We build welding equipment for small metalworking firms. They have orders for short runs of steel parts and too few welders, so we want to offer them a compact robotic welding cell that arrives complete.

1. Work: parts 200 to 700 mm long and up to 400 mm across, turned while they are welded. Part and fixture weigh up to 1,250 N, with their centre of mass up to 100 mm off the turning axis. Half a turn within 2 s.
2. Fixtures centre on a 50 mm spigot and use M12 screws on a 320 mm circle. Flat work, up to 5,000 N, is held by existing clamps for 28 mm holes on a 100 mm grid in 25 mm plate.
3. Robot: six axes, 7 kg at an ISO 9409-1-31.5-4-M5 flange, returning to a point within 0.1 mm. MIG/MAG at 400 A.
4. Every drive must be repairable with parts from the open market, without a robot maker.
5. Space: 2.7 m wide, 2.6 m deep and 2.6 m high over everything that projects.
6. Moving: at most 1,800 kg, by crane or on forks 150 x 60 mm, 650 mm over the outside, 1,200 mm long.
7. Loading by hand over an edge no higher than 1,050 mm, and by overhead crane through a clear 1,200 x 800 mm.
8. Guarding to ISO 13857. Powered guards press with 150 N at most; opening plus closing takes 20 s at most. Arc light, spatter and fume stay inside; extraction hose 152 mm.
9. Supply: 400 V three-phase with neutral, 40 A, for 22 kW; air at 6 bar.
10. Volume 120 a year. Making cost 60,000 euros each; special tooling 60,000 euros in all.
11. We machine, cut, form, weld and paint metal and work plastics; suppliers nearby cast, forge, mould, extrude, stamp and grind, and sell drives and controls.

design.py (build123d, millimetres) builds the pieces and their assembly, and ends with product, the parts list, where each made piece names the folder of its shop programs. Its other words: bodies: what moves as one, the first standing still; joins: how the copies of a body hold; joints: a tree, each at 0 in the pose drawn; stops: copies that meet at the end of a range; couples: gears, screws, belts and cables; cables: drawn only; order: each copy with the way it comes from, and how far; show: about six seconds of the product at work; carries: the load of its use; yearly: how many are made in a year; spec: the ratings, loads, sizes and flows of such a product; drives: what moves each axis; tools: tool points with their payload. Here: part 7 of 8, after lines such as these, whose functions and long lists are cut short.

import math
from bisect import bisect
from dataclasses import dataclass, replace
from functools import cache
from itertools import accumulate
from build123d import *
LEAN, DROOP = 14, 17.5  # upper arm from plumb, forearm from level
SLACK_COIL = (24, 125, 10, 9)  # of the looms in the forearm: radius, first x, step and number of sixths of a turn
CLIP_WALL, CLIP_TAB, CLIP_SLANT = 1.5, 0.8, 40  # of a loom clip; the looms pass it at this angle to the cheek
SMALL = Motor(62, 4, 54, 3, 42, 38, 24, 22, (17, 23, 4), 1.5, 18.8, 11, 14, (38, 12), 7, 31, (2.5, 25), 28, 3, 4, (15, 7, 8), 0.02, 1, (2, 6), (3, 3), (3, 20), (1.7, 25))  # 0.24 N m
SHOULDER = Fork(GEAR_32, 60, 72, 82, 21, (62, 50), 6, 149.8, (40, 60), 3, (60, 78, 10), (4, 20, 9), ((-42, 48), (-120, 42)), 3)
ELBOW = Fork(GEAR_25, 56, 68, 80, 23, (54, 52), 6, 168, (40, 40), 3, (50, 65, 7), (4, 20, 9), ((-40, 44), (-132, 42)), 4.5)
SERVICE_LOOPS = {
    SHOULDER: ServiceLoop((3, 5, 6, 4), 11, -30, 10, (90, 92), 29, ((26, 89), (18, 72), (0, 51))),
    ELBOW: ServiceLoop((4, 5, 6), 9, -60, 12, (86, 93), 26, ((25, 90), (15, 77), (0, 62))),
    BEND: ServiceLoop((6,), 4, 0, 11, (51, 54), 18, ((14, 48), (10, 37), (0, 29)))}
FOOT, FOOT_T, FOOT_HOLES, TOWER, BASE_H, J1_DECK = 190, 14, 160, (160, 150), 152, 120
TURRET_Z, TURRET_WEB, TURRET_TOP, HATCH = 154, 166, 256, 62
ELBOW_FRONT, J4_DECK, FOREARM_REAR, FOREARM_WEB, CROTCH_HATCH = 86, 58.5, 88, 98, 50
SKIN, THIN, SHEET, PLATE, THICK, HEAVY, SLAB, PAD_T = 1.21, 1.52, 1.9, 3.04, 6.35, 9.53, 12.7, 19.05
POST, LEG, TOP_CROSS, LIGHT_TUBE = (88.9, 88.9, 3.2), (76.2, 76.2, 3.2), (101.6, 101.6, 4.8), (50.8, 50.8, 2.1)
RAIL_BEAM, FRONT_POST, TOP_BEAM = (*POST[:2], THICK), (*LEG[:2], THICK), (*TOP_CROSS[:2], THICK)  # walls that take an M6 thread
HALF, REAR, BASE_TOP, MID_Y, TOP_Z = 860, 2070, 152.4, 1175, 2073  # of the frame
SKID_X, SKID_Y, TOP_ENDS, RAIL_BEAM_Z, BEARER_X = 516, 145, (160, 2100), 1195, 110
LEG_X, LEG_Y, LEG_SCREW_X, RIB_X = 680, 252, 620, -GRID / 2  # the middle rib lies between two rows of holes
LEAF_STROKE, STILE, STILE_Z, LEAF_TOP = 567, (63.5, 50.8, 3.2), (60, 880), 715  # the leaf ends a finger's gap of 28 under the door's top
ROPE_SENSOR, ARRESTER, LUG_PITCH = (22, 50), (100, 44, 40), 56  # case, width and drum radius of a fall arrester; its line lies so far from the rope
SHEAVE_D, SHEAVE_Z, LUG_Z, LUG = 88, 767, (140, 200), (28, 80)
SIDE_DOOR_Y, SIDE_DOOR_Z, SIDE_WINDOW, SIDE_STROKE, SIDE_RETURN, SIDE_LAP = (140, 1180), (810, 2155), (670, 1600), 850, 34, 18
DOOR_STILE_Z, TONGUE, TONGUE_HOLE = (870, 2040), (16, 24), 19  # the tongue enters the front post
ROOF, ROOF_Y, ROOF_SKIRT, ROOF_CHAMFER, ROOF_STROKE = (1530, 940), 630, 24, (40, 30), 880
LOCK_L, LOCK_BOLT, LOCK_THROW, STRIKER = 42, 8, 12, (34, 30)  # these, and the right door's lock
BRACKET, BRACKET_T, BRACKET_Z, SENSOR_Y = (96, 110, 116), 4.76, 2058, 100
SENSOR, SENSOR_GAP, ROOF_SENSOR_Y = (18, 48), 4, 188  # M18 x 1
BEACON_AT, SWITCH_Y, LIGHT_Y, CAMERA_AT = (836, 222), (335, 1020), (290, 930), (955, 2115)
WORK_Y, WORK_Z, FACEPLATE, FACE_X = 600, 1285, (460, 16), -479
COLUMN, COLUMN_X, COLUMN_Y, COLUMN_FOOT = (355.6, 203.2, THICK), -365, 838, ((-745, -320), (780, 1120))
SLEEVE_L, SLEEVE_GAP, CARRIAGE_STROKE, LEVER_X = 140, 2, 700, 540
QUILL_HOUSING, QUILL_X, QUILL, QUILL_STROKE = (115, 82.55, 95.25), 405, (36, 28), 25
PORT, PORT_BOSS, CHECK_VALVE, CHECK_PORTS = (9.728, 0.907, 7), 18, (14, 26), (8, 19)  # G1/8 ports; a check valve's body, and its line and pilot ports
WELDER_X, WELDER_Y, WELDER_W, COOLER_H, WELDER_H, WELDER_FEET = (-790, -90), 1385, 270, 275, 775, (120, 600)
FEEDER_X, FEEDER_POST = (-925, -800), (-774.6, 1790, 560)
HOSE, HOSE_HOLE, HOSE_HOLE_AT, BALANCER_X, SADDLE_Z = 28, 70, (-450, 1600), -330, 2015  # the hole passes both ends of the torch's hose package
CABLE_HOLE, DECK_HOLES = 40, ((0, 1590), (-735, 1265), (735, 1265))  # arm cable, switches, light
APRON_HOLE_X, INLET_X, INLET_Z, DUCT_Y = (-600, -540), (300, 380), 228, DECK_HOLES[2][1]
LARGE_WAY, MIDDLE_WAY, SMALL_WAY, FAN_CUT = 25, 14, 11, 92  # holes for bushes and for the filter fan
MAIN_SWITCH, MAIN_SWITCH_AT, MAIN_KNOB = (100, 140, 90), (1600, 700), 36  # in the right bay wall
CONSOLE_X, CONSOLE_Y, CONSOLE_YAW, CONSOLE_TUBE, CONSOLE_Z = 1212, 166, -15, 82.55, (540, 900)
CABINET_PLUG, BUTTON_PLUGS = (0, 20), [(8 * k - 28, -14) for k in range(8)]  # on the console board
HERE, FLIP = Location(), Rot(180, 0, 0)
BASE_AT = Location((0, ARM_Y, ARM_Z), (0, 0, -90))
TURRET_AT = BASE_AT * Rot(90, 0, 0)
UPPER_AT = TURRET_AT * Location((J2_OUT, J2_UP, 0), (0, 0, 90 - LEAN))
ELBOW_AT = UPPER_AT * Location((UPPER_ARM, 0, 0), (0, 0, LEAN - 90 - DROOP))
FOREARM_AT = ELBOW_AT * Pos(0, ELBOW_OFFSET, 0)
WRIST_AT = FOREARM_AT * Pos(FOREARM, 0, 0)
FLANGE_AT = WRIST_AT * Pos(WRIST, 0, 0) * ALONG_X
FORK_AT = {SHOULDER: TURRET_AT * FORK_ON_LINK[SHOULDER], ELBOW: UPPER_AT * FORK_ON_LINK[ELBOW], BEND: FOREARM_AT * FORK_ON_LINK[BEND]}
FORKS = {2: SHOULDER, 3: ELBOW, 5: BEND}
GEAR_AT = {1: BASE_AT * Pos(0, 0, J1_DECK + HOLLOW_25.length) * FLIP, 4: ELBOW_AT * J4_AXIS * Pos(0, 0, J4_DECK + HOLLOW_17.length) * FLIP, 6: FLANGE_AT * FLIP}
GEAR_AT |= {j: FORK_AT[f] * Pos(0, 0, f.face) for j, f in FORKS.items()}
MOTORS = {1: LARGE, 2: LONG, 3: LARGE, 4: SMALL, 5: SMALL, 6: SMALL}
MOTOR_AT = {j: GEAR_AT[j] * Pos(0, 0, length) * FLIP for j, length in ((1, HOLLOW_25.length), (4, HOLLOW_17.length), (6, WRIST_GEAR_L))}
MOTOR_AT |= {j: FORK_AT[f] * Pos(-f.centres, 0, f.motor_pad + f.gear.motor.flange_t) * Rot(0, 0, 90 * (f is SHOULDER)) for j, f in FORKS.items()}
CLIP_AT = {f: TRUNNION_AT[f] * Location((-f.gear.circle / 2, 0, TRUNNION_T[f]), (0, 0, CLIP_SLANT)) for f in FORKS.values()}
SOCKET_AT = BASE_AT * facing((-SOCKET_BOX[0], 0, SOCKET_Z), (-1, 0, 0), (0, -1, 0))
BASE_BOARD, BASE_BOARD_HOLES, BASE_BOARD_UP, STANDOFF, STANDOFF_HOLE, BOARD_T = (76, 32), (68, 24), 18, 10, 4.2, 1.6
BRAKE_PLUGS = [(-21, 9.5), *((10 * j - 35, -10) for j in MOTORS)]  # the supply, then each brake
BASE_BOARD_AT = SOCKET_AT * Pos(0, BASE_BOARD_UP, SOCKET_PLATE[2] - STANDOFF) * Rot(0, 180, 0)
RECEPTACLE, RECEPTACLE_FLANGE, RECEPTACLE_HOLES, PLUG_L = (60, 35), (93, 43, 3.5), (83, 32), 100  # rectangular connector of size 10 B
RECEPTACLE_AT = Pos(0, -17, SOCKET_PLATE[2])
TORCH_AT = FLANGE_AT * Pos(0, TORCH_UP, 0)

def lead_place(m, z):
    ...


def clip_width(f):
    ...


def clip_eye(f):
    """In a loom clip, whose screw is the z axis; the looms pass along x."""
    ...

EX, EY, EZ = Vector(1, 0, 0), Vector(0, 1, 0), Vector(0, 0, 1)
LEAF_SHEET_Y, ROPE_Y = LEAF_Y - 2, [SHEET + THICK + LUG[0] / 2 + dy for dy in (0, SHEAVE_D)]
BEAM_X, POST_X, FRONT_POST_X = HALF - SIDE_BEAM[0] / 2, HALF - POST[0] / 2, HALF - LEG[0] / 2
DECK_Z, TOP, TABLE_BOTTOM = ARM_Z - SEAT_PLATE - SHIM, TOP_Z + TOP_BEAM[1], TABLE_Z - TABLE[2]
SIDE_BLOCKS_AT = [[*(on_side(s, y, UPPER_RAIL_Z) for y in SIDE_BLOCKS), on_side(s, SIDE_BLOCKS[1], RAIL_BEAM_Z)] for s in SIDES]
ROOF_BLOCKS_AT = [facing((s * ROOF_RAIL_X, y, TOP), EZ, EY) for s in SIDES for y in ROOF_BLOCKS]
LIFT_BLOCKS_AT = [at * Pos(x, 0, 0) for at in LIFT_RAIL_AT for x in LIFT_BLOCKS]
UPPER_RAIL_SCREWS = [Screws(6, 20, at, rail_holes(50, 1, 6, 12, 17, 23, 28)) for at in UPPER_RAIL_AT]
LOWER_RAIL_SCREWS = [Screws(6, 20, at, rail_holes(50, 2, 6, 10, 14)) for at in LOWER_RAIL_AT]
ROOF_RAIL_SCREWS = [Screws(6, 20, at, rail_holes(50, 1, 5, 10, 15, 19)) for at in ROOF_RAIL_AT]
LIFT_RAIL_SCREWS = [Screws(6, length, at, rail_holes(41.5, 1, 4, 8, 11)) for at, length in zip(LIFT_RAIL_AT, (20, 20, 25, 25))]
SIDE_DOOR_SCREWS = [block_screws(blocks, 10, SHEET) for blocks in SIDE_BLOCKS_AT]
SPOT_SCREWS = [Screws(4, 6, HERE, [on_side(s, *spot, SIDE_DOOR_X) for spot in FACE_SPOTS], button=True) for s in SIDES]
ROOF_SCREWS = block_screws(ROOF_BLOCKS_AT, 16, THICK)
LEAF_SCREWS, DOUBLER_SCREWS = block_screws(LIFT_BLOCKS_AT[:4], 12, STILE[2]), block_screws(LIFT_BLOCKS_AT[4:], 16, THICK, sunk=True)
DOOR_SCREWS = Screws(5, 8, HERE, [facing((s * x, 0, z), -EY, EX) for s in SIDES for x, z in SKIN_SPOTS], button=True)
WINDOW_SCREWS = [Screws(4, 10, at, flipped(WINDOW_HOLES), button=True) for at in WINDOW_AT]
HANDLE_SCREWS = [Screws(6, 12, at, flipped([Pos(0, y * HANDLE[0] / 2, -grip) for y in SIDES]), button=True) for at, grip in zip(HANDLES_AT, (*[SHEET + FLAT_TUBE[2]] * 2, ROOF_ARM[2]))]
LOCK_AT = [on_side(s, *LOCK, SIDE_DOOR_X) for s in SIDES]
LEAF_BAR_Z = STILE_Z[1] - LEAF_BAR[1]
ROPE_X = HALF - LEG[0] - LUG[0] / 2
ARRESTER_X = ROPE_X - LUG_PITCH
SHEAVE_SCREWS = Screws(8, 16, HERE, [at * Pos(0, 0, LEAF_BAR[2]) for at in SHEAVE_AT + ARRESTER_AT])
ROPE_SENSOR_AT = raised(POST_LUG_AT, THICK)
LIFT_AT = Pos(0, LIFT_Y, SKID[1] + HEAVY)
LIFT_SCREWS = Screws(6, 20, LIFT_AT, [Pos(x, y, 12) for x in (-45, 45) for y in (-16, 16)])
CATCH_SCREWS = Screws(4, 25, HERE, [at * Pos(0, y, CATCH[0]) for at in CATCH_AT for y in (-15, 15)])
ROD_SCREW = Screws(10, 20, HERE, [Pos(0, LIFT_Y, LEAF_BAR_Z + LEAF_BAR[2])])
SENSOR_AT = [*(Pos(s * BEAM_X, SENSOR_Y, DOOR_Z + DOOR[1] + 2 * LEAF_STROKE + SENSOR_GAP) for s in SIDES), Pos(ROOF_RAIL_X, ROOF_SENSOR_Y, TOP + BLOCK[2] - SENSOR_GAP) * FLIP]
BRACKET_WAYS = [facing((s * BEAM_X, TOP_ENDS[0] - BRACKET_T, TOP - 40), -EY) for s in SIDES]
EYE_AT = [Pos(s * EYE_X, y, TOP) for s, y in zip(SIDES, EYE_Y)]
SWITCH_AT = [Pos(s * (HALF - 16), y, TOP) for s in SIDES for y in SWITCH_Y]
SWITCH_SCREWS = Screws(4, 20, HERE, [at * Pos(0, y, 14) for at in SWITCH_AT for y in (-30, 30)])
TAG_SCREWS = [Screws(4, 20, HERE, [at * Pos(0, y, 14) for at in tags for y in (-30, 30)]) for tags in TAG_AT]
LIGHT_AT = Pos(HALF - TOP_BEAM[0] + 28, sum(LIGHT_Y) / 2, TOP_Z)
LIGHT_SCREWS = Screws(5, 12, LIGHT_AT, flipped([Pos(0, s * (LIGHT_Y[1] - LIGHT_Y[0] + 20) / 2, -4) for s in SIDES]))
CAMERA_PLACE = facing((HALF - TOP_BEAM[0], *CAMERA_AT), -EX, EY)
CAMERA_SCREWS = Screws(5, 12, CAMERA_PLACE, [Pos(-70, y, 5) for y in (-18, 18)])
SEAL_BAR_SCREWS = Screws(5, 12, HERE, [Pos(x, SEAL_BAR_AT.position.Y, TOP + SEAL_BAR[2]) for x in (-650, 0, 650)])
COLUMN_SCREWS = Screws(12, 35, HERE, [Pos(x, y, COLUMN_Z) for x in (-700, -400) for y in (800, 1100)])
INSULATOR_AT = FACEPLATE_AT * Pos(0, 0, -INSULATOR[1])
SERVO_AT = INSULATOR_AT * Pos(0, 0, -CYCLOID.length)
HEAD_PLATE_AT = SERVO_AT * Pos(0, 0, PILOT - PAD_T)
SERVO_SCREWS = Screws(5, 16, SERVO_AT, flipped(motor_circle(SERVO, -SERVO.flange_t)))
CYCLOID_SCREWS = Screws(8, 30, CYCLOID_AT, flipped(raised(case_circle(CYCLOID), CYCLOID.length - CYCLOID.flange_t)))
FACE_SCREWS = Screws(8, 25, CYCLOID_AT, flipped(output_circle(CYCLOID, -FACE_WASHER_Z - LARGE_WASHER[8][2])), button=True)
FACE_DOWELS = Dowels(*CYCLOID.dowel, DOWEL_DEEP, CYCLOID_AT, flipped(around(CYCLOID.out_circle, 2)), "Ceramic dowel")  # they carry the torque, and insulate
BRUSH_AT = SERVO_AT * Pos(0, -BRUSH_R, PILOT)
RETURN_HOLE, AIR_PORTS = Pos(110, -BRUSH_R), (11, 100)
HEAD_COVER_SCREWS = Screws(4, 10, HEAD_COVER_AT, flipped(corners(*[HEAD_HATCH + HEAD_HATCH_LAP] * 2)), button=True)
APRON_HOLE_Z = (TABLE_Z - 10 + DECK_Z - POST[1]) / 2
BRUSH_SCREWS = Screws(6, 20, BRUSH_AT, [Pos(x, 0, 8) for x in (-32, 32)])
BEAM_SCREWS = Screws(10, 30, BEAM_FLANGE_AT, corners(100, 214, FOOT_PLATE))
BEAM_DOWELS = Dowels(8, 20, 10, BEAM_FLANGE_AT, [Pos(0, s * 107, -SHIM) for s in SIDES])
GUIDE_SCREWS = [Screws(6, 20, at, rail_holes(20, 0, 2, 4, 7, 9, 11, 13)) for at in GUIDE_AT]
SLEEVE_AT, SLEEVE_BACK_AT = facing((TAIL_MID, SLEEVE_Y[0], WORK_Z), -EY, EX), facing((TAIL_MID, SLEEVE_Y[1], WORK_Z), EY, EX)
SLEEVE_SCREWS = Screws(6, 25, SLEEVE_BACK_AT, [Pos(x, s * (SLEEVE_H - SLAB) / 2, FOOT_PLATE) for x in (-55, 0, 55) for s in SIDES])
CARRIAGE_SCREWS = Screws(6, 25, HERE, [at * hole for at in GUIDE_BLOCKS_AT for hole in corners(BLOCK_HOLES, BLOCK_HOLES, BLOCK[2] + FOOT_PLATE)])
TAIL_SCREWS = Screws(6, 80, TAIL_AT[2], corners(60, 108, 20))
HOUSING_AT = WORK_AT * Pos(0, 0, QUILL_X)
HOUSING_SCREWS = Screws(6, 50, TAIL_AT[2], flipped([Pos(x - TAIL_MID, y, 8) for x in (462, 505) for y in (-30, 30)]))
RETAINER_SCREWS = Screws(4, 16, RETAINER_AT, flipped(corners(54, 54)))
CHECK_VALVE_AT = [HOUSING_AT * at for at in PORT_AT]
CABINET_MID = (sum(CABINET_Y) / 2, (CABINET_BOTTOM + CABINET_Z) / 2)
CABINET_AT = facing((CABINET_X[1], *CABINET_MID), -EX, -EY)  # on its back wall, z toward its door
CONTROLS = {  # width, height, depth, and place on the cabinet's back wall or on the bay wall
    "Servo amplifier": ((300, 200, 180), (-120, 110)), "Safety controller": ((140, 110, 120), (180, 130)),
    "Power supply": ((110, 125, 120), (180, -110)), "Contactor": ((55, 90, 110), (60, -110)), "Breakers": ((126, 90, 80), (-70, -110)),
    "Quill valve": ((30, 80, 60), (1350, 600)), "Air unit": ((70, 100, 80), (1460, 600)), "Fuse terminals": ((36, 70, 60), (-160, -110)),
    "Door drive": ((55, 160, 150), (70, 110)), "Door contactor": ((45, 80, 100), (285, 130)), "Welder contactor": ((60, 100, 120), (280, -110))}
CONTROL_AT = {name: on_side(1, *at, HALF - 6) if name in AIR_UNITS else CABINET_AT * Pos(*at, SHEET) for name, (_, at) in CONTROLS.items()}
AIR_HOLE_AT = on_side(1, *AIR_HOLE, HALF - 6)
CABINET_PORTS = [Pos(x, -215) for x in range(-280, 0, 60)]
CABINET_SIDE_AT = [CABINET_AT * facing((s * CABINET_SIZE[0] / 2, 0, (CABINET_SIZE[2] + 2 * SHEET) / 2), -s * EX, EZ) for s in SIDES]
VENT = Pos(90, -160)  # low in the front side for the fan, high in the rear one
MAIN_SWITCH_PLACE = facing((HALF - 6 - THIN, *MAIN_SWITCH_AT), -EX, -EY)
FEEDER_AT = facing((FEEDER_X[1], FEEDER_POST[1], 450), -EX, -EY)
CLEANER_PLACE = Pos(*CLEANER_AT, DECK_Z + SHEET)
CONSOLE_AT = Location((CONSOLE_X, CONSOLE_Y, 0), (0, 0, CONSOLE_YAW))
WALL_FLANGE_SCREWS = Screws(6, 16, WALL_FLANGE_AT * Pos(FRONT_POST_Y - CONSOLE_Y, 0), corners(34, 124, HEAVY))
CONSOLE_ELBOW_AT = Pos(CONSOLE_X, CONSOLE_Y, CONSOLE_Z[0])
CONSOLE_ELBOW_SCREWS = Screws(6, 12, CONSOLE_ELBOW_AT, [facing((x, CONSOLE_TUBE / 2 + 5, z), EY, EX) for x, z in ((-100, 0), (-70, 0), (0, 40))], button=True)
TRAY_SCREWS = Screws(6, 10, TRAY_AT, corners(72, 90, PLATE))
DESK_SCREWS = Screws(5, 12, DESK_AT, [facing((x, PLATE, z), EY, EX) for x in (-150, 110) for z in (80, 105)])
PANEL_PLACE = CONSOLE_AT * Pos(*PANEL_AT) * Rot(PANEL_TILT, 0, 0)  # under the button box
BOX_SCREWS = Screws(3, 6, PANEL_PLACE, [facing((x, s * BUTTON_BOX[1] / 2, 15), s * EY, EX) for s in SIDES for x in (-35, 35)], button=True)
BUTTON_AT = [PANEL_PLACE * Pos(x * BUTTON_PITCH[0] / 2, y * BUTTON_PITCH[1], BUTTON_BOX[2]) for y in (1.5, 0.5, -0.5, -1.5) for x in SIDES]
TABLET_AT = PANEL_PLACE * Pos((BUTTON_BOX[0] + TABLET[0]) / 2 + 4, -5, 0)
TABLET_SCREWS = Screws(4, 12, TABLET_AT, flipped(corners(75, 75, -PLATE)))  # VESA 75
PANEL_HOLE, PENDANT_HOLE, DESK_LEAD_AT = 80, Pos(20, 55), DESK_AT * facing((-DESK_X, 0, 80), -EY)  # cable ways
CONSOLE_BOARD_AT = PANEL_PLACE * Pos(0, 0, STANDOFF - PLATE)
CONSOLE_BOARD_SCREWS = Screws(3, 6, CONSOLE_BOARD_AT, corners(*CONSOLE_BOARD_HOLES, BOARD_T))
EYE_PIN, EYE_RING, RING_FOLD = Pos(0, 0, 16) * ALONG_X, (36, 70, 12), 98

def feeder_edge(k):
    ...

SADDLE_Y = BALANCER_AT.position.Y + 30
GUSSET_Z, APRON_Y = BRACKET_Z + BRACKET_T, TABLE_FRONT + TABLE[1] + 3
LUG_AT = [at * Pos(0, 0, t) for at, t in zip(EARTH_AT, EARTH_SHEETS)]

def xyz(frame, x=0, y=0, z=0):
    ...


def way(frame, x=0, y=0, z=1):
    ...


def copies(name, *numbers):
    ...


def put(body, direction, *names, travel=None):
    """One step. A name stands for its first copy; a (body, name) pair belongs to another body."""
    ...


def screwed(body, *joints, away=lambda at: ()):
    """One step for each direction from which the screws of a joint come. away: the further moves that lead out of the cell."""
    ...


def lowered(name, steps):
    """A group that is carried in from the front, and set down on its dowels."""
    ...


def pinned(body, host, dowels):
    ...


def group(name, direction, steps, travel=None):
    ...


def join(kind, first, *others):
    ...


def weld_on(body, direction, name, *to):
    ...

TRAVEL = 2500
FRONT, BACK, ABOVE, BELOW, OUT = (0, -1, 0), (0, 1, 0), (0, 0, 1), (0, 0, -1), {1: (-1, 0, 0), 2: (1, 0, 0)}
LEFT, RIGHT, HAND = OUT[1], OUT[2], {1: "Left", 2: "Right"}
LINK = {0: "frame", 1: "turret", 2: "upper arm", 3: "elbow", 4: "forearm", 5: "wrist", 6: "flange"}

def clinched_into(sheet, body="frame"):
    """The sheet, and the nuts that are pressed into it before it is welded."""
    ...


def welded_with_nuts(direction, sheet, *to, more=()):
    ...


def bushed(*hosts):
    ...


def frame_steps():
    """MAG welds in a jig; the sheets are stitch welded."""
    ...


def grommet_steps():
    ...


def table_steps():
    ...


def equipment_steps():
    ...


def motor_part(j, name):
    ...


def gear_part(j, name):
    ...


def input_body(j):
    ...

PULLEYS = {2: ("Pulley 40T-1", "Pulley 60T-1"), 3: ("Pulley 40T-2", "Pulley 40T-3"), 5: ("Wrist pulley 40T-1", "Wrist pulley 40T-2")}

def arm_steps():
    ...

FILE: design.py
def positioner_steps():
    head = put("frame", ABOVE, "Headstock shell") + weld_on("frame", RIGHT, "Headstock plate", "Headstock shell") + welded_with_nuts(LEFT, "Headstock lid", "Headstock shell")
    stand = put("frame", ABOVE, "Column foot") + weld_on("frame", ABOVE, "Column", "Column foot") + weld_on("frame", ABOVE, "Column cap", "Column")
    for k in (1, 2):
        stand += weld_on("frame", RIGHT, f"Column gusset-{k}", "Column", "Column foot")
    stand += weld_on("frame", RIGHT, "Beam pad", "Column")
    join("weld", "Column", "Headstock shell", "Headstock plate")
    join("glue", "Positioner rotor", "Cycloid input")  # a removable retaining compound; the flat drives
    drive = (put("frame", RIGHT, "Cycloid case", "Cycloid seal", ("faceplate", "Cycloid output"), ("positioner rotor", "Cycloid input"))
             + put("frame", LEFT, "Positioner motor", ("positioner rotor", "Positioner rotor")) + screwed("frame", SERVO_SCREWS))
    stand += group("headstock", FRONT, head) + bushed("Column", "Headstock plate") + group("positioner drive", RIGHT, drive) + screwed("frame", CYCLOID_SCREWS)
    stand += put("frame", RIGHT, "Earth brush") + screwed("frame", BRUSH_SCREWS) + put("frame", LEFT, "Headstock cover") + screwed("frame", HEAD_COVER_SCREWS)
    carriage = put("carriage", ABOVE, "Carriage") + weld_on("carriage", FRONT, "Carriage arm", "Carriage") + weld_on("carriage", FRONT, "Carriage end", "Carriage arm")
    beam = put("frame", ABOVE, "Beam") + weld_on("frame", LEFT, "Beam flange", "Beam") + weld_on("frame", RIGHT, "Beam cap", "Beam")
    for k, direction in ((1, BELOW), (2, ABOVE)):
        carriage += weld_on("carriage", direction, f"Carriage rib-{k}", "Carriage", "Carriage end") + weld_on("carriage", BACK, f"Carriage cheek-{k}", "Carriage")
        beam += guide_steps("frame", "carriage", BACK, f"Carriage rail-{k}", (17 + 2 * k, 18 + 2 * k), GUIDE_SCREWS[k - 1])
    beam += put("carriage", BACK, "Carriage plate") + screwed("carriage", CARRIAGE_SCREWS) + group("carriage", FRONT, carriage) + screwed("carriage", SLEEVE_SCREWS)
    join("press", "Quill", "Live centre")
    tail = (put("carriage", ABOVE, "Quill housing") + put("carriage", RIGHT, "Air cylinder", ("quill", "Piston rod")) + put("carriage", BACK, *copies("Check valve", 1, 2))
            + put("quill", LEFT, "Quill") + put("carriage", LEFT, "Quill retainer")
            + screwed("carriage", RETAINER_SCREWS) + put("quill", LEFT, "Live centre", "Forcing nut", ("centre", "Centre point")) + put("carriage", BACK, "Tailstock body") + screwed("carriage", HOUSING_SCREWS))
    bushes, washers, caps = (copies(name, *range(1, 7)) for name in ("Insulating bush", "Large washer M8", "Screw cap"))
    join("press", "Faceplate", *caps)
    stand += pinned("faceplate", "Cycloid output", FACE_DOWELS) + put("faceplate", RIGHT, "Insulator") + put("faceplate", RIGHT, "Faceplate")
    stand += put("faceplate", RIGHT, *bushes) + put("faceplate", RIGHT, *washers) + screwed("faceplate", FACE_SCREWS) + put("faceplate", RIGHT, *caps)
    stand += pinned("frame", "Beam pad", BEAM_DOWELS) + put("frame", RIGHT, *copies("Shim M10", 5, 6, 7, 8)) + group("beam", RIGHT, beam) + screwed("frame", BEAM_SCREWS)
    stand += put("carriage", BELOW, "Clamp lever-1") + put("carriage", ABOVE, "Clamp lever-2")
    stand += put("carriage", FRONT, "Packing block") + put("carriage", FRONT, "Tail insulator") + group("tailstock", FRONT, tail)
    stand += put("carriage", FRONT, *copies("Tail bush", 1, 2, 3, 4)) + screwed("carriage", TAIL_SCREWS)
    return put("frame", FRONT, *copies("Shim M12", 1, 2, 3, 4)) + lowered("positioner", stand) + screwed("frame", COLUMN_SCREWS)


def guide_steps(body, moving, direction, rail, blocks, screws):
    return put(body, direction, rail, *((moving, name) for name in copies("Rail block", *blocks))) + screwed(body, screws)


def glazed(body, k, inward):
    return put(body, inward, f"Filter pane-{k}") + put(body, inward, f"Window frame-{k}") + screwed(body, WINDOW_SCREWS[k - 1])


def guard_steps():
    steps = (put("frame", ABOVE, *copies("Safety sensor", 1, 2, 3)) + put("frame", ABOVE, *copies("Sensor nut", 1, 2, 3)) + put("frame", ABOVE, "Seal bar", *copies("Safety switch", 1, 2, 3, 4))
             + screwed("frame", SEAL_BAR_SCREWS, SWITCH_SCREWS) + put("frame", RIGHT, "Strip light") + screwed("frame", LIGHT_SCREWS) + put("frame", ABOVE, "Arc camera") + screwed("frame", CAMERA_SCREWS))
    steps += put("frame", ABOVE, *copies("Roof catch", 1, 2)) + screwed("frame", CATCH_SCREWS) + put("frame", BELOW, *copies("Safety bumper", 1, 2), travel=40)
    steps += put("frame", ABOVE, *copies("Rope sensor", 1, 2), travel=25) + put("frame", BELOW, *copies("Rope nut", 1, 2), travel=20)
    door_edges = [*copies("Door safety edge", 1, 2), "Door notch edge"]
    leaf, door = put("inner leaf", ABOVE, "Leaf bar"), put("front door", ABOVE, "Front door") + put("front door", BELOW, *door_edges)
    for k in HAND:
        join("glue", f"Sensor bracket-{k}", f"Safety bumper-{k}")
        steps += guide_steps("frame", "inner leaf", FRONT, f"Lift rail-{k}", (9 + 2 * k, 10 + 2 * k), LIFT_RAIL_SCREWS[k - 1])
        steps += guide_steps("frame", "roof", ABOVE, f"Roof rail-{k}", (5 + 2 * k, 6 + 2 * k), ROOF_RAIL_SCREWS[k - 1])
        leaf += weld_on("inner leaf", OUT[k], f"Leaf stile-{k}", "Leaf bar") + weld_on("inner leaf", ABOVE, f"Nut bar-{k}", f"Leaf stile-{k}")
        leaf += weld_on("inner leaf", OUT[k], f"Corner strip-{k}", f"Leaf stile-{k}")
    join("glue", "Front door", *door_edges)
    join("glue", "Leaf sheet", *copies("Leaf safety edge", 1, 2), "Leaf notch edge")
    leaf += weld_on("inner leaf", FRONT, "Leaf sheet", *copies("Leaf stile", 1, 2)) + weld_on("inner leaf", BACK, "Rod guard", "Leaf sheet") + put("inner leaf", BACK, *copies("Leaf safety edge", 1, 2))
    leaf += put("inner leaf", FRONT, "Leaf notch edge") + put("inner leaf", BACK, *copies("Rope sheave", 1, 2), *copies("Fall arrester", 1, 2))
    leaf += put("frame", BELOW, "Lift cylinder", ("inner leaf", "Lift rod")) + screwed("inner leaf", SHEAVE_SCREWS, ROD_SCREW)
    # The rails on the left are set first; those on the right, and the blocks, are tightened as the door is run along them.
    steps += group("inner leaf", FRONT, leaf) + screwed("inner leaf", LEAF_SCREWS)
    steps += screwed("frame", LIFT_SCREWS, away=lambda at: ((0, 0, 65), (0, LEG_Y + LEG[1] - at.Y, 0), (TRAVEL, 0, 0)))
    for k, hand in HAND.items():
        steps += guide_steps("inner leaf", "front door", FRONT, f"Lift rail-{k + 2}", (13 + 2 * k, 14 + 2 * k), LIFT_RAIL_SCREWS[k + 1])
        doubler = f"{hand} door doubler"
        steps += group(doubler.lower(), FRONT, put("front door", FRONT, doubler) + weld_on("front door", BACK, f"Rope lug-{k + 2}", doubler))
    steps += screwed("front door", DOUBLER_SCREWS) + group("front door", FRONT, door + glazed("front door", 1, BACK)) + screwed("front door", DOOR_SCREWS)
    for k, hand in HAND.items():
        body = f"{hand.lower()} door"
        steps += guide_steps("frame", body, OUT[k], f"Upper rail-{k}", (3 * k - 2, 3 * k - 1), UPPER_RAIL_SCREWS[k - 1]) + guide_steps("frame", body, OUT[k], f"Lower rail-{k}", (3 * k,), LOWER_RAIL_SCREWS[k - 1])
        side = clinched_into(f"{hand} door", body) + weld_on(body, OUT[3 - k], f"Door stile-{k}", f"{hand} door") + weld_on(body, OUT[3 - k], f"Door tongue-{k}", f"Door stile-{k}")
        side += glazed(body, k + 1, OUT[3 - k]) + put(body, OUT[k], f"Bow handle-{k}") + screwed(body, HANDLE_SCREWS[k - 1])
        side += put(body, ABOVE, *copies("Switch tag", 2 * k - 1, 2 * k)) + screwed(body, TAG_SCREWS[k - 1], SPOT_SCREWS[k - 1])
        side += put(body, OUT[k], f"Door lock-{k}", (f"{hand.lower()} bolt", f"Lock bolt-{k}")) + put(body, OUT[3 - k], f"Lock nut-{k}", travel=LOCK_L + 8)
        steps += [{"group": body, "steps": side}, {"put": ["@" + body], "path": [[0, TONGUE[1] + 4, 0], [TRAVEL * OUT[k][0], 0, 0]]}] + screwed(body, SIDE_DOOR_SCREWS[k - 1])
    roof = put("roof", ABOVE, "Roof")
    for k in HAND:
        roof += weld_on("roof", BELOW, f"Roof side-{k}", "Roof") + weld_on("roof", BELOW, f"Roof front-{k}", "Roof")
    roof += weld_on("roof", BELOW, "Roof runner-1", "Roof side-1") + weld_on("roof", BELOW, "Roof runner-2", "Roof side-2") + weld_on("roof", BELOW, "Catch tab", "Roof runner-1")
    roof += weld_on("roof", ABOVE, "Roof arm foot", "Roof runner-1") + weld_on("roof", LEFT, "Roof arm root", "Roof side-1", "Roof arm foot") + weld_on("roof", LEFT, "Roof arm knee", "Roof arm root")
    roof += weld_on("roof", BELOW, "Roof arm drop", "Roof arm knee") + put("roof", LEFT, "Bow handle-3") + screwed("roof", HANDLE_SCREWS[2])
    return steps + group("roof", ABOVE, roof) + screwed("roof", ROOF_SCREWS) + put("frame", ABOVE, "Beacon")


def console_steps():
    up, down = way(PANEL_PLACE), way(PANEL_PLACE, z=-1)
    buttons = ["Stop button", *copies("Key switch", 1, 2), "White button", *copies("Red button", 1, 2), "Green button", "Yellow button"]
    join("weld", "Console panel", *copies("Console cheek", 1, 2))
    join("press", "Console panel", *copies("Standoff", 1, 2, 3, 4))
    box = put("frame", up, "Button box") + put("frame", up, *buttons) + put("frame", down, *copies("Button nut", *range(1, 9)))
    stand = put("frame", ABOVE, "Console tray")
    for k in (1, 2):
        stand += weld_on("frame", ABOVE, f"Console cheek-{k}", "Console tray")
    stand += group("console panel", up, put("frame", up, "Console panel") + put("frame", down, *copies("Standoff", 1, 2, 3, 4)))
    stand += bushed("Console panel", "Console tray") + put("frame", up, "Console board") + screwed("frame", CONSOLE_BOARD_SCREWS) + group("button box", up, box) + screwed("frame", BOX_SCREWS)
    stand += put("frame", up, "Pendant cradle") + screwed("frame", TABLET_SCREWS)
    stand += put("frame", way(CONSOLE_AT, 0, -1, 0), "Two-hand desk", "Desk stop", "Desk lamp", "Desk button") + screwed("frame", DESK_SCREWS)
    return (group("console beam", RIGHT, put("frame", RIGHT, "Console flange") + weld_on("frame", RIGHT, "Console beam", "Console flange")) + screwed("frame", WALL_FLANGE_SCREWS)
            + put("frame", RIGHT, "Console elbow") + group("console post", ABOVE, put("frame", ABOVE, "Console post") + weld_on("frame", ABOVE, "Console cap", "Console post") + bushed("Console post"))
            + screwed("frame", CONSOLE_ELBOW_SCREWS) + group("console", ABOVE, stand) + screwed("frame", TRAY_SCREWS)
            + put("pendant", up, "Pendant", "Pendant screen", "Pendant stop", "Enabling switch", travel=300))


order = frame_steps() + grommet_steps() + table_steps() + equipment_steps() + arm_steps() + positioner_steps() + guard_steps() + console_steps()

# ---------------------------------------------------------------- joints and drives
# Rated is the motor's torque times the ratio at 70 to 80 %, or the gear's limit where that is less. The peaks of J2 and J3 are the amplifier's limits.
# The ranges are the bare arm's; the amplifier's safe position limits, which keep it off walls, table and positioner, are left out
AXES = {  # frame, direction in it, range from the pose as drawn, gear ratio, rated and peak N m, degrees a second
    1: (BASE_AT, (0, 0, 1), (-170, 170), 100, 95, 200, 370),
    2: (UPPER_AT, (0, 0, -1), (-100 - LEAN, 145 - LEAN), 100, 178, 240, 310),
    3: (ELBOW_AT, (0, 0, 1), (-70 + DROOP - LEAN, 213 + DROOP - LEAN), 100, 87, 150, 410),
    4: (FOREARM_AT, (1, 0, 0), (-190, 190), 100, 16.6, 37, 550),
    5: (WRIST_AT, (0, 0, 1), (-125, 125), 100, 16.6, 37, 545),
    6: (FLANGE_AT, (0, 0, 1), (-360, 360), 50, 9.4, 23, 1000)}


def hinge(name, on, moves, frame, direction=(0, 0, 1), **more):
    return {"name": name, "type": "hinge", "on": on, "moves": moves, "at": xyz(frame), "axis": way(frame, *direction), **more}


def slide(name, on, frame, direction, low, high, **more):
    return {"name": name, "type": "slide", "on": on, "moves": name, "at": xyz(frame), "axis": list(direction), "range": [low, high], **more}


joints, couples, drives = [], [], []
for j, (frame, direction, limits, ratio, rated, peak, speed) in AXES.items():
    axis = way(frame, *direction)
    joints.append({**hinge(f"J{j}", LINK[j - 1], LINK[j], GEAR_AT[j], range=list(limits)), "axis": axis})
    joints.append({**hinge(f"J{j} rotor", LINK[j - 1], f"J{j} rotor", MOTOR_AT[j]), "axis": axis})
    couples.append({"follows": input_body(j), "drive": f"J{j}", "ratio": -ratio, "between": [gear_part(j, "wave generator"), gear_part(j, "flexspline")], "unit": True})
    if j in FORKS:
        joints.append({**hinge(input_body(j), LINK[j - 1], input_body(j), GEAR_AT[j]), "axis": axis})
        couples.append({"follows": f"J{j} rotor", "drive": input_body(j), "between": list(PULLEYS[j]), "belt": f"J{j} belt-1"})
    drives.append({"joint": f"J{j}", "by": [motor_part(j, "stator"), motor_part(j, "magnet ring")], "rated": rated, "peak": peak, "speed": speed, "brake": True})
joints += [
    hinge("positioner", "frame", "faceplate", INSULATOR_AT), hinge("positioner rotor", "frame", "positioner rotor", SERVO_AT),
    slide("carriage", "frame", SLEEVE_AT, RIGHT, -CARRIAGE_STROKE, 0, holds_by=["Clamp lever-2", "Beam-1"]),
    slide("quill", "carriage", HOUSING_AT, LEFT, 0, QUILL_STROKE), hinge("centre", "quill", "centre", HOUSING_AT),
    slide("inner leaf", "frame", LIFT_AT, ABOVE, 0, LEAF_STROKE), slide("front door", "inner leaf", LIFT_BLOCKS_AT[4], ABOVE, 0, LEAF_STROKE),
    slide("left door", "frame", SIDE_BLOCKS_AT[0][0], BACK, 0, SIDE_STROKE), slide("right door", "frame", SIDE_BLOCKS_AT[1][0], BACK, 0, SIDE_STROKE),
    slide("roof", "frame", ROOF_BLOCKS_AT[0], BACK, 0, ROOF_STROKE, after={"left ring": RING_FOLD}, holds_by=["Roof catch-1", "Catch tab-1"]),
    slide("pendant", "frame", TABLET_AT, way(TABLET_AT), 0, 100, loose=True)]
for k, side in ((1, "left"), (2, "right")):
    joints += [slide(f"{side} bolt", f"{side} door", LOCK_AT[k - 1], OUT[3 - k], 0, LOCK_THROW, holds_by=[f"Lock bolt-{k}", f"Door lock-{k}"]),
               hinge(f"{side} ring", "frame", f"{side} ring", EYE_AT[k - 1] * EYE_PIN, (0, 0, -1), range=[-RING_FOLD, RING_FOLD], holds_by=[f"Lifting ring-{k}", f"Lifting eye-{k}"])]
couples += [{"follows": "positioner rotor", "drive": "positioner", "ratio": 121, "between": ["Cycloid input-1", "Cycloid output-1"], "unit": True},
            {"follows": "front door", "drive": "inner leaf", "ratio": 1, "cable": True}]
drives += [{"joint": "positioner", "by": ["Positioner motor-1", "Positioner rotor-1"], "rated": 230, "peak": 700, "speed": 150, "brake": True},
           {"joint": "quill", "by": ["Air cylinder-1", "Piston rod-1"], "rated": 290, "peak": 290, "speed": 50},
           {"joint": "inner leaf", "by": ["Lift cylinder-1", "Lift rod-1"], "rated": 1500, "peak": 3000, "speed": 200, "brake": True}]
stops = [{"joint": joint, "at": at, "between": [moving, fixed]} for joint, at, moving, fixed in (
    *(("J1", at, "Stop buffer-1", "Arm base-1") for at in AXES[1][2]),
    ("carriage", 0, "Rail block-20", "Carriage rail-1"), ("carriage", -CARRIAGE_STROKE, "Rail block-19", "Carriage rail-1"),
    ("quill", 0, "Quill-1", "Quill housing-1"), ("quill", QUILL_STROKE, "Quill-1", "Quill retainer-1"),
    ("inner leaf", 0, "Rail block-11", "Lift rail-1"), ("inner leaf", LEAF_STROKE, "Rail block-12", "Lift rail-1"),
    ("front door", 0, "Rail block-15", "Lift rail-3"), ("front door", LEAF_STROKE, "Rail block-16", "Lift rail-3"),
    ("left door", 0, "Rail block-1", "Upper rail-1"), ("left door", SIDE_STROKE, "Rail block-2", "Upper rail-1"),
    ("right door", 0, "Rail block-4", "Upper rail-2"), ("right door", SIDE_STROKE, "Rail block-5", "Upper rail-2"),
    *((f"{side} bolt", at, f"Lock bolt-{k}", f"Door lock-{k}") for k, side in ((1, "left"), (2, "right")) for at in (0, LOCK_THROW)),
    ("roof", 0, "Rail block-7", "Roof rail-1"), ("roof", ROOF_STROKE, "Rail block-8", "Roof rail-1"))]

# ---------------------------------------------------------------- cables and hoses
def lead(d, *path, finish="black rubber"):
    """A cable through corners, each (body, point) or a point of the frame, bent with a radius of 3.5 d."""
    owners, points = zip(*((item[0], Vector(*item[1])) if isinstance(item[0], str) else ("frame", Vector(*item)) for item in path))
    ways = [(b - a).normalized() for a, b in zip(points, points[1:])]
    marks = [(owners[0], points[0], ways[0])]
    for owner, corner, before, after in zip(owners[1:], points[1:], ways, ways[1:]):
        setback = 3.5 * d * math.tan(math.radians(before.get_angle(after) / 2))
        marks += [(owner, corner - before * setback, before), (owner, corner + after * setback, after)] if setback > 0.3 else [(owner, corner, after)]
    marks.append((owners[-1], points[-1], ways[-1]))
    return {"d": d, "finish": finish, "through": [[owner, [round(v, 2) for v in point], [round(v, 4) for v in direction]] for owner, point, direction in marks]}


def on(body, frame, *points):
    return [(body, xyz(frame, *point)) for point in points]


def in_bundle(path, x, y):
    """The corners of one loom that keeps its place in a bundle along the path."""
    points = [Vector(*point) for _, point in path]
    runs = [(b - a).normalized() for a, b in zip(points, points[1:])]
    across = runs[0].cross(EZ).normalized()
    offset, laid = across * x + runs[0].cross(across) * y, []
    for (owner, _), point, before, after in zip(path, points, runs[:1] + runs, runs + runs[-1:]):
        mitre = before + after
        offset -= before * (offset.dot(mitre) / before.dot(mitre))
        laid.append((owner, tuple(point + offset)))
    return laid


def service_loop(joint, start, end):
    """The bundle's middle: out of the outer link from the height start, through the clip, round the spiral, and down the axis to the height end in the inner link."""
    f, outer = FORKS[joint], LINK[joint - 1]
    loop, far = SERVICE_LOOPS[f], FORK_AT[f] * FLIP
    slant, eye = math.radians(CLIP_SLANT), CLIP_AT[f] * clip_eye(f)
    x, y, z = xyz(far.inverse() * eye)
    tangent = y * math.cos(slant) - x * math.sin(slant)
    first, last = Vector(tangent / math.cos(math.pi / 8), loop.heights[0]), Vector(loop.inner, loop.heights[1])
    spiral = [tuple(first + (last - first) * (k / (loop.eighths - 1)))[:2] for k in range(loop.eighths)]
    wound = [(*in_ring(radius, 1.5 - k, 8), height) for k, (radius, height) in enumerate((*spiral, *loop.dive))]
    return (on(outer, far, (-f.centres, 0, start), (-f.centres, 0, z), (-tangent / math.sin(slant), 0, z)) + on(outer, eye, (clip_width(f), 0, 0))
            + on(outer, far * Rot(0, 0, CLIP_SLANT), *wound) + on(LINK[joint], far, (0, 0, end)))


def motor_cable(j):
    """From the socket through the guard tubes, the service loops and the trunnions, to the plug on the motor. From one clip to the next, or to its plug, a loom lies free.
    The looms of J5 and J6 lie in a slack coil behind J4, which opens and closes as the forearm turns."""
    m, row = MOTORS[j], LOOM_PITCH * (j - 4)
    x, y = in_ring(LOOM_RING, 4 - j, 5)
    path = on("frame", SOCKET_AT * RECEPTACLE_AT, (-row, 4, -14), (-row, 4, -38))

    def bundled(f, middle):
        loop = SERVICE_LOOPS[f]
        return in_bundle(middle, *in_ring((loop.bundle - m.cable) / 2, loop.looms.index(j) / len(loop.looms) + loop.clocked / 360, 1))

    if j > 1:
        path += on("frame", BASE_AT, (-88, row, 8), (x, y, 8), (x, y, J1_DECK)) + on("turret", BASE_AT, (x, y, TURRET_WEB + 6))
    if j > 2:
        path += bundled(SHOULDER, on("turret", TURRET_AT, (-6, 198, -30)) + service_loop(2, 46, -2) + on("upper arm", UPPER_AT, (70, 0, 0)))
    if j > 3:
        path += bundled(ELBOW, service_loop(3, 32, 26))
    if j > 4:
        offset = (j - 5.5) * (SMALL.cable + 0.1)
        path += on("elbow", ELBOW_AT, (-19, 8, offset)) + on("elbow", FOREARM_AT, (-18, 0, offset), (J4_DECK, 0, offset))
        radius, first, step, count = SLACK_COIL
        coil = [(first + step * (k + (j - 5) / 2), *in_ring(radius, k + 1, 6)) for k in range(count)]
        path += on("forearm", FOREARM_AT, (FOREARM_WEB + 8, 0, offset), *coil)
    if j > 5:
        path += service_loop(5, 21, 0)[:-1]
    end = -1 if j in (1, 2, 3, 5) else 1
    plug = [(end * (m.plug[0] / 2 + out), -m.rear_circle / 2, m.end_z - m.plug[2] / 2) for out in (8.5 if j in (4, 6) else 25, 0)]
    return lead(m.cable, *path, *on(LINK[j - 1], MOTOR_AT[j], *plug))


def motor_tail(j):
    m = MOTORS[j]
    return lead(m.tail, *on(LINK[j - 1], MOTOR_AT[j] * lead_place(m, 0), (0, 0, m.stator_z - m.stack), (0, 0, m.end_z)))


def brake_lead(k):
    """A pair of cores from the socket to a plug on the brake board."""
    pin, deep = (12 - 4 * k, 12), 24 + 1.5 * k
    socket = on("frame", SOCKET_AT * RECEPTACLE_AT, (*pin, -14), (*pin, -deep))
    return lead(1.2, *socket, *on("frame", BASE_BOARD_AT, (*BRAKE_PLUGS[k], deep - STANDOFF), (*BRAKE_PLUGS[k], BOARD_T)))


def terminal(unit, along, depth):
    """The last corner and the end of a lead in the cabinet."""
    return on("frame", CONTROL_AT[unit], (along, 0, depth), (along, 0, CONTROLS[unit][0][2]))


def wired(d, first, second, depth):
    return lead(d, *terminal(*first, depth)[::-1], *terminal(*second, depth))


def to_cabinet(d, path, port, place, unit, along, depth, **more):
    """Along the floor from the path's end to a port; place is where it lies in the gland."""
    at = CABINET_AT * CABINET_PORTS[port] * Pos(*place)
    x, (_, y, z) = (path[-1][1] if isinstance(path[-1][0], str) else path[-1])[0], xyz(at)
    return lead(d, *path, (x, y, z), *on("frame", at, (0, 0, depth)), *terminal(unit, along, depth), **more)


def in_ring(radius, k, count):
    return tuple(Vector(radius, 0).rotate(Axis.Z, 360 * k / count))[:2]


def ducted(side, k, end, normal):
    """From a unit on a top beam, inside the beam, down beside the post and through the deck."""
    (x, y), (dx, dy) = DECK_HOLES[1 + side], in_ring(6, k, 4)
    inside, middle = Vector(*end) - Vector(*normal) * 28, Vector((2 * side - 1) * BEAM_X - dx, 0, TOP_Z + TOP_BEAM[1] / 2 + dx)
    down = [(x + dx, y + dy, RUN_Z)] if side else [(x + dx, y + dy, APRON_HOLE_Z), (-40, y + dy, APRON_HOLE_Z), (-40, y + dy, RUN_Z)]
    return [end, tuple(inside), tuple(middle + EY * (end[1] + 90)), tuple(middle + EY * (y + dy)), (x + dx, y + dy, middle.Z), *down]


def down_console(k):
    dx, dy = in_ring(5.2, k, 3)
    x, y, z = CONSOLE_ELBOW_AT.position
    return [(x - 6 - dx, y + dy, z + dx), (560 + 20 * k, y + dy, z + dx), (560 + 20 * k, 420, RUN_Z)], (x - 6 - dx, y + dy)


def behind_apron(dx, dz, hole=0):
    return [(APRON_HOLE_X[hole] + dx, y, APRON_HOLE_Z + dz) for y in (APRON_Y - 55, APRON_Y + 55)]


def to_switch(side, k, *path):
    """Inside a top beam, up into the front switch."""
    place = SWITCH_AT[2 * side] * Pos(*in_ring(2.5, k, 3))
    return lead(3, *path, xyz(place, 0, 0, -24 - 5 * k), xyz(place))


def earth_lead(k):
    """From a ring lug. The door's is drawn without the slack that lets the door be set down"""
    return [xyz(LUG_AT[k], 22, 0, 4), xyz(LUG_AT[k], 50, 0, 4), xyz(LUG_AT[k], 50, 0, 135)]


def through_bay_wall(k, unit, along, inside):
    """From the underside of a unit on the bay wall, through the grommet, to so far inside."""
    under, hole = -CONTROLS[unit][0][1] / 2, AIR_HOLE_AT * Pos(*in_ring(9, k, 4))
    return [xyz(CONTROL_AT[unit], along, under, 30), xyz(CONTROL_AT[unit], along, under - 40, 30), xyz(hole, 0, 0, 30), xyz(hole, 0, 0, -inside)]


def quill_tube(k):
    """In a spatter-proof sleeve behind the beam, and tied to the deck beam from the middle of the carriage's travel on."""
    x, y, z = xyz(CHECK_VALVE_AT[k], 0, -CHECK_VALVE[0], CHECK_PORTS[0])
    low, (front, rear), valve = WORK_Z - 115 - 5 * k, behind_apron(4, 11 - 22 * k), through_bay_wall(k + 2, "Quill valve", 10 * k - 10, 160 + 8 * k)
    near = [(x, y, z), (x, y, z - 20), (612, y, z - 20), (612, 770, z - 20), (612, 770, low)] if k == 0 else [(x, y, z), (x, y, z - 30), (x, 770, z - 30), (x, 770, low)]
    tied = [(x, MID_Y - POST[1] / 2 - 4, DECK_Z - 12 - 5 * k) for x in (470 - CARRIAGE_STROKE / 2, COLUMN_X - 60)]
    path = on("carriage", HERE, *near, (470, 770, low), (470, 1070 + 5 * k, low), (470, 1070 + 5 * k, WORK_Z)) + [*tied, front, rear, *((x, rear[1], RUN_Z + 60 + 8 * k) for x in (rear[0], valve[-1][0]))]
    return lead(4, *path, *valve[::-1], finish="black plastic")


def pilot_tube(k):
    """From one check valve's tee to the other's pilot."""
    tee, pilot = (on("carriage", CHECK_VALVE_AT[n], *((0, CHECK_VALVE[0] + up, z) for up in (0, 18 + 8 * k))) for n, z in zip((k, 1 - k), CHECK_PORTS))
    return lead(4, *tee, *pilot[::-1], finish="black plastic")


def rope(side):
    """Its end on the door is drawn without the threaded terminal and nuts that level the door"""
    x = side * ROPE_X
    over = [["inner leaf", [x, y, z], direction] for y, z, direction in (
        (ROPE_Y[1], SHEAVE_Z, ABOVE), (sum(ROPE_Y) / 2, SHEAVE_Z + (ROPE_Y[1] - ROPE_Y[0]) / 2, FRONT), (ROPE_Y[0], SHEAVE_Z, BELOW))]
    return {"d": 4, "finish": "steel", "through": [["frame", [x, ROPE_Y[1], LUG_Z[1] + THICK + ROPE_SENSOR[1]], ABOVE], *over, ["front door", [x, ROPE_Y[0], LUG_Z[0]], BELOW]]}


def arrester_line(side):
    ends = (("inner leaf", LEAF_BAR_Z - 0.8 * ARRESTER[0]), ("front door", LUG_Z[0]))
    return lead(3, *((owner, (side * ARRESTER_X, ROPE_Y[0], z)) for owner, z in ends), finish="steel")


def rope_sensor_lead(k):
    """Behind the leaf, to the cabinet."""
    start, corner = (xyz(ROPE_SENSOR_AT[k], 0, y, 15) for y in (ROPE_SENSOR[0] / 2, 65))
    return to_cabinet(4, [start, corner, (10 * k - 320, *corner[1:])], 0, (7, 20 * k - 10), "Safety controller", 6 * k - 24, 320 + 10 * k)


RUN_Z, LOOM_PITCH, LOOM_RING = CABINET_MID[1] + CABINET_PORTS[0].position.Y, 5.2, 4.4
PLUG_END, SOURCE_X, WALL_Y = xyz(SOCKET_AT * RECEPTACLE_AT, 0, 0, PLUG_L), WELDER_X[1], REAR + 40
MAINS_IN, MAINS_OUT = ([xyz(MAIN_SWITCH_PLACE, x, y, MAIN_SWITCH[2] / 2) for y in (-MAIN_SWITCH[1] / 2, -370)] for x in (-25, 25))
FEEDER_IN, FEEDER_OUT = FEEDER_AT * feeder_edge(0), FEEDER_AT * feeder_edge(4)
SERVO_PLUG, BRUSH_LUG, PLATE_HOLE = xyz(SERVO_AT, 56, 0, -95), xyz(BRUSH_AT, 22, 0, 30), xyz(HEAD_PLATE_AT * RETURN_HOLE)
(CONSOLE_RUN, CONSOLE_DROP), (PENDANT_RUN, PENDANT_DROP), (DESK_RUN, DESK_DROP) = (down_console(k) for k in range(3))
SADDLE, BEHIND_TORCH = Vector(BALANCER_X, SADDLE_Y, SADDLE_Z), Vector(*xyz(TORCH_AT, 0, 0, -340))
SIGNALS = [(0, SWITCH_AT[1].position + 2 * EY, ABOVE), (1, SWITCH_AT[3].position + 2 * EY, ABOVE), (1, LIGHT_AT.position, BELOW), (1, CAMERA_PLACE.position, LEFT), (1, Vector(*BEACON_AT, TOP - 10), ABOVE)]

# Supply rails
#   400 V 3N~ 40 A    mains -> main switch -> breakers -> welder contactor -> power source (25 A)
#   230 V             breakers -> power supply (6 A), contactor -> servo amplifier (16 A), door contactor -> door drive (6 A)
#   earth             PE terminals -> studs on frame, cabinet and its door; arm, motors and welder are earthed through their own cables
#   24 V 20 A         power supply -> fuse terminals -> fan (1 A), both amplifiers' logic and brakes (6 A), and the safety controller (10 A), whose
#                     current-limited outputs feed contactor coils, switches, sensors, lamps, camera, valves, cleaner and pendant
#   5 V 2 A           servo amplifier -> encoders, which count their turns without a supply
#   400 A, 14 to 34 V power source -> feeder -> torch; back by two 70 mm2 cables, from the faceplate's earth brush and from the table's lug; torch and tailstock are insulated
#   air, gas, coolant air unit on the right bay wall, 6 bar -> valve -> check valves -> quill; gas -> feeder -> torch; cooler -> torch and back.
#                     Their passages lie in hoses and bought units, and aren't drawn
# Drivers and inputs
#   J1 to J3          amplifier axes 1 to 3, 2.7 A rated (J2 3.4) and 8 A peak; arm cable, socket, then a 5 mm loom each to the motor's plug: fine-stranded ETFE cores,
#                     4 x 0.5 mm2 for winding and earth, 2 x 0.14 for the brake and two screened pairs of 0.08 for the encoder. The looms have no jacket:
#                     their cores lie loose and greased in the guard tubes, and are held only at the socket, in the clips ahead of the service loops and at the motors
#   J4 to J6          amplifier axes 4 to 6, 0.9 A rated and 2.5 A peak; the same in 4 mm, with 4 x 0.25 mm2
#   arm brakes        1.8 A from one amplifier output of 5 A -> socket -> brake board, which fuses it and clamps each coil at 40 V; all six let go together
#   positioner        amplifier axis 7 (13 A peak), with brake and encoder in a 10 mm hybrid cable
#   door              its own drive (8 A peak) behind its own contactor, with brake and encoder in a 10 mm hybrid cable
#   stop buttons      console, pendant and desk, two channels each, to the safety controller: the drives slow down and the brakes close, and then
#                     all three contactors drop. The quill's valve centres and the air unit vents the lines; the check valves keep the quill's 290 N,
#                     and a reset moves nothing
#   guards            coded switches (side doors) and sensors (front door up, roof shut), in series on each side, to the safety controller, which frees arm,
#                     positioner and arc; it reads both sides' coded switches on their own too, and frees the door's drive only while both side doors are shut.
#                     Against a reach through the slot over the raised door (ISO 13857), the amplifier's safe limits keep arm and torch 600 behind the
#                     door's face above a height of 1800; from 1400 to 1800 they come nearer only at a safely limited 250 mm/s
#   teach mode        the upper key switch sets the guards aside: arm and positioner then move only while the pendant's enabling switch is held in its
#                     middle position, at a safely limited 250 mm/s; arc and door stay locked. The pendant is cordless, and its cradle is its base station
#   front door, quill move only while both palm buttons of the desk are held. The door rises at 400 mm/s, comes down at 200, and creeps at 30 over the last
#                     150 mm of each way; the safety edges and bumpers reverse it
#   rope sensors      to the safety controller: each rope carries 200 N, and 60 N more or less stops the drive, so the door presses with 120 N at most and
#                     no rope goes slack; if one breaks, the arresters catch the door
#   console           four cores from each button to the console board
cables = [
    *(motor_cable(j) for j in MOTORS),
    *(motor_tail(j) for j in MOTORS),
    *(brake_lead(k) for k in range(len(BRAKE_PLUGS))),
    to_cabinet(20, [PLUG_END, (*DECK_HOLES[0], PLUG_END[2]), (*DECK_HOLES[0], RUN_Z)], 0, (-6, 0), "Servo amplifier", -120, 300),
    to_cabinet(10, [SERVO_PLUG, (SERVO_PLUG[0], COLUMN_Y + 90, WORK_Z), (APRON_HOLE_X[0] - 4, COLUMN_Y + 110, APRON_HOLE_Z), *behind_apron(-4, 0)[1:],
                    (APRON_HOLE_X[0] - 4, APRON_Y + 55, RUN_Z), (-270, APRON_Y + 55, RUN_Z)], 1, in_ring(8, 0, 3), "Servo amplifier", -60, 260),
    to_cabinet(10, [xyz(LIFT_AT, 98, 36, 110), xyz(LIFT_AT, 98, 300, 110)], 1, in_ring(8, 1, 3), "Door drive", 0, 240),
    to_cabinet(8, [*on("frame", PANEL_PLACE, (*CABINET_PLUG, STANDOFF - PLATE + BOARD_T), (*CABINET_PLUG, 45), (0, PANEL_HOLE, 45), (0, PANEL_HOLE, -45)), (*CONSOLE_DROP, CONSOLE_Z[1] + 60), *CONSOLE_RUN],
               1, in_ring(8, 2, 3), "Safety controller", -60, 340),
    to_cabinet(6, [*on("frame", TABLET_AT * PENDANT_HOLE, (0, 0, 0), (0, 0, -45)), (*PENDANT_DROP, CONSOLE_Z[1] + 45), *PENDANT_RUN], 2, in_ring(11, 6, 8), "Safety controller", 30, 260),
    to_cabinet(6, [xyz(DESK_LEAD_AT), (*DESK_DROP, DESK_LEAD_AT.position.Z), *DESK_RUN], 2, in_ring(11, 7, 8), "Safety controller", 42, 272),
    *(lead(1.6, *on("frame", at, (0, dy, -48), (0, dy, -66)), *on("frame", CONSOLE_BOARD_AT, (x, y + dy, 20), (x, y + dy, BOARD_T)), finish=colour)
      for at, (x, y) in zip(BUTTON_AT, BUTTON_PLUGS) for dy, colour in ((-3, "brown plastic"), (-1, "black plastic"), (1, "white plastic"), (3, "blue plastic"))),
    *(to_cabinet(5, ducted(side, k, tuple(end), normal), 2, in_ring(11, k, 8), "Safety controller", 12 * k - 42, 188 + 12 * k) for k, (side, end, normal) in enumerate(SIGNALS)),
    *(to_switch(side, 0, xyz(SWITCH_AT[2 * side + 1], 0, -2.6, 0), xyz(SWITCH_AT[2 * side + 1], 0, -2.6, -24)) for side in (0, 1)),
    *(to_switch(side, 1, xyz(SENSOR_AT[side], 0, 0, SENSOR[1]), xyz(BRACKET_WAYS[side], 0, 0, TOP_ENDS[0] - BRACKET_T - SENSOR_Y), xyz(BRACKET_WAYS[side], 0, 0, -80)) for side in (0, 1)),
    to_switch(1, 2, xyz(SENSOR_AT[2], 0, 0, SENSOR[1]), xyz(SENSOR_AT[2], 0, 0, SENSOR[1] + 20)),

    to_cabinet(5, [xyz(CLEANER_PLACE, 60, 0, 60), xyz(CLEANER_PLACE, 140, 0, 60), (DECK_HOLES[2][0] - 13, DUCT_Y, DECK_Z + 60), (DECK_HOLES[2][0] - 13, DUCT_Y, RUN_Z)], 2, in_ring(11, 5, 8), "Safety controller", 18, 248),
    lead(16, (INLET_X[0], WALL_Y, INLET_Z), (INLET_X[0], 1900, INLET_Z), (INLET_X[0], 1750, 330), *MAINS_IN[::-1]),
    to_cabinet(16, [*MAINS_OUT, (INLET_X[0], 1450, 330)], 3, (8, 0), "Breakers", 20, 170),
    to_cabinet(14, [(SOURCE_X, WELDER_Y, 600), (-26, WELDER_Y, 600), (-26, WELDER_Y, RUN_Z + 40)], 3, (-8, 0), "Welder contactor", 15, 190),
    to_cabinet(6, [(SOURCE_X, 1330, 640), (-55, 1330, 640)], 4, (6, 0), "Safety controller", 66, 300),
    lead(6, *earth_lead(0), *terminal("Breakers", 45, 135)), lead(6, *earth_lead(1), *terminal("Breakers", -56, 250)), to_cabinet(6, earth_lead(2), 4, (-6, 0), "Breakers", -42, 125),
    lead(3, xyz(CABINET_SIDE_AT[1] * VENT, 0, FAN_CUT / 2 - 1, 45), *terminal("Fuse terminals", -12, 280)),
    wired(8, ("Breakers", 0), ("Contactor", -15), 200), wired(8, ("Contactor", 0), ("Servo amplifier", 120), 230), wired(6, ("Breakers", -8), ("Power supply", -30), 220),
    wired(14, ("Breakers", -22), ("Welder contactor", -10), 260), wired(6, ("Breakers", 56), ("Door contactor", -12), 310), wired(6, ("Door contactor", 0), ("Door drive", 18), 370),
    wired(6, ("Power supply", 30), ("Fuse terminals", 12), 150), wired(6, ("Fuse terminals", 4), ("Safety controller", 60), 175), wired(4, ("Fuse terminals", -4), ("Servo amplifier", -20), 200),
    wired(4, ("Safety controller", -50), ("Contactor", 18), 160), wired(4, ("Safety controller", 57), ("Door contactor", 12), 140), wired(4, ("Safety controller", 36), ("Welder contactor", 26), 145),
    wired(6, ("Safety controller", -68), ("Servo amplifier", 140), 215), wired(6, ("Servo amplifier", 100), ("Door drive", -18), 205),
    to_cabinet(4, through_bay_wall(1, "Quill valve", 10, 290), 0, (11, -3), "Safety controller", 51, 360), to_cabinet(4, through_bay_wall(0, "Air unit", -25, 300), 0, (11, 3), "Safety controller", 24, 375),
    *(rope_sensor_lead(k) for k in (0, 1)),
    lead(HOSE, (SOURCE_X, 1440, 500), (40, 1440, 500), (40, 1660, 500), (-600, 1660, 500), (-600, 1870, 500), (FEEDER_X[1], 1870, 500)),
    lead(HOSE, xyz(FEEDER_OUT, 35, 0, 30), xyz(FEEDER_OUT, 35, 0, 145), (*HOSE_HOLE_AT, 335), (*HOSE_HOLE_AT, 1400), (-640, 1750, 1750), tuple(SADDLE + (SADDLE - BEHIND_TORCH) / 2), tuple(SADDLE),
         *on("flange", TORCH_AT, (0, 0, -340), (0, 0, -264))),
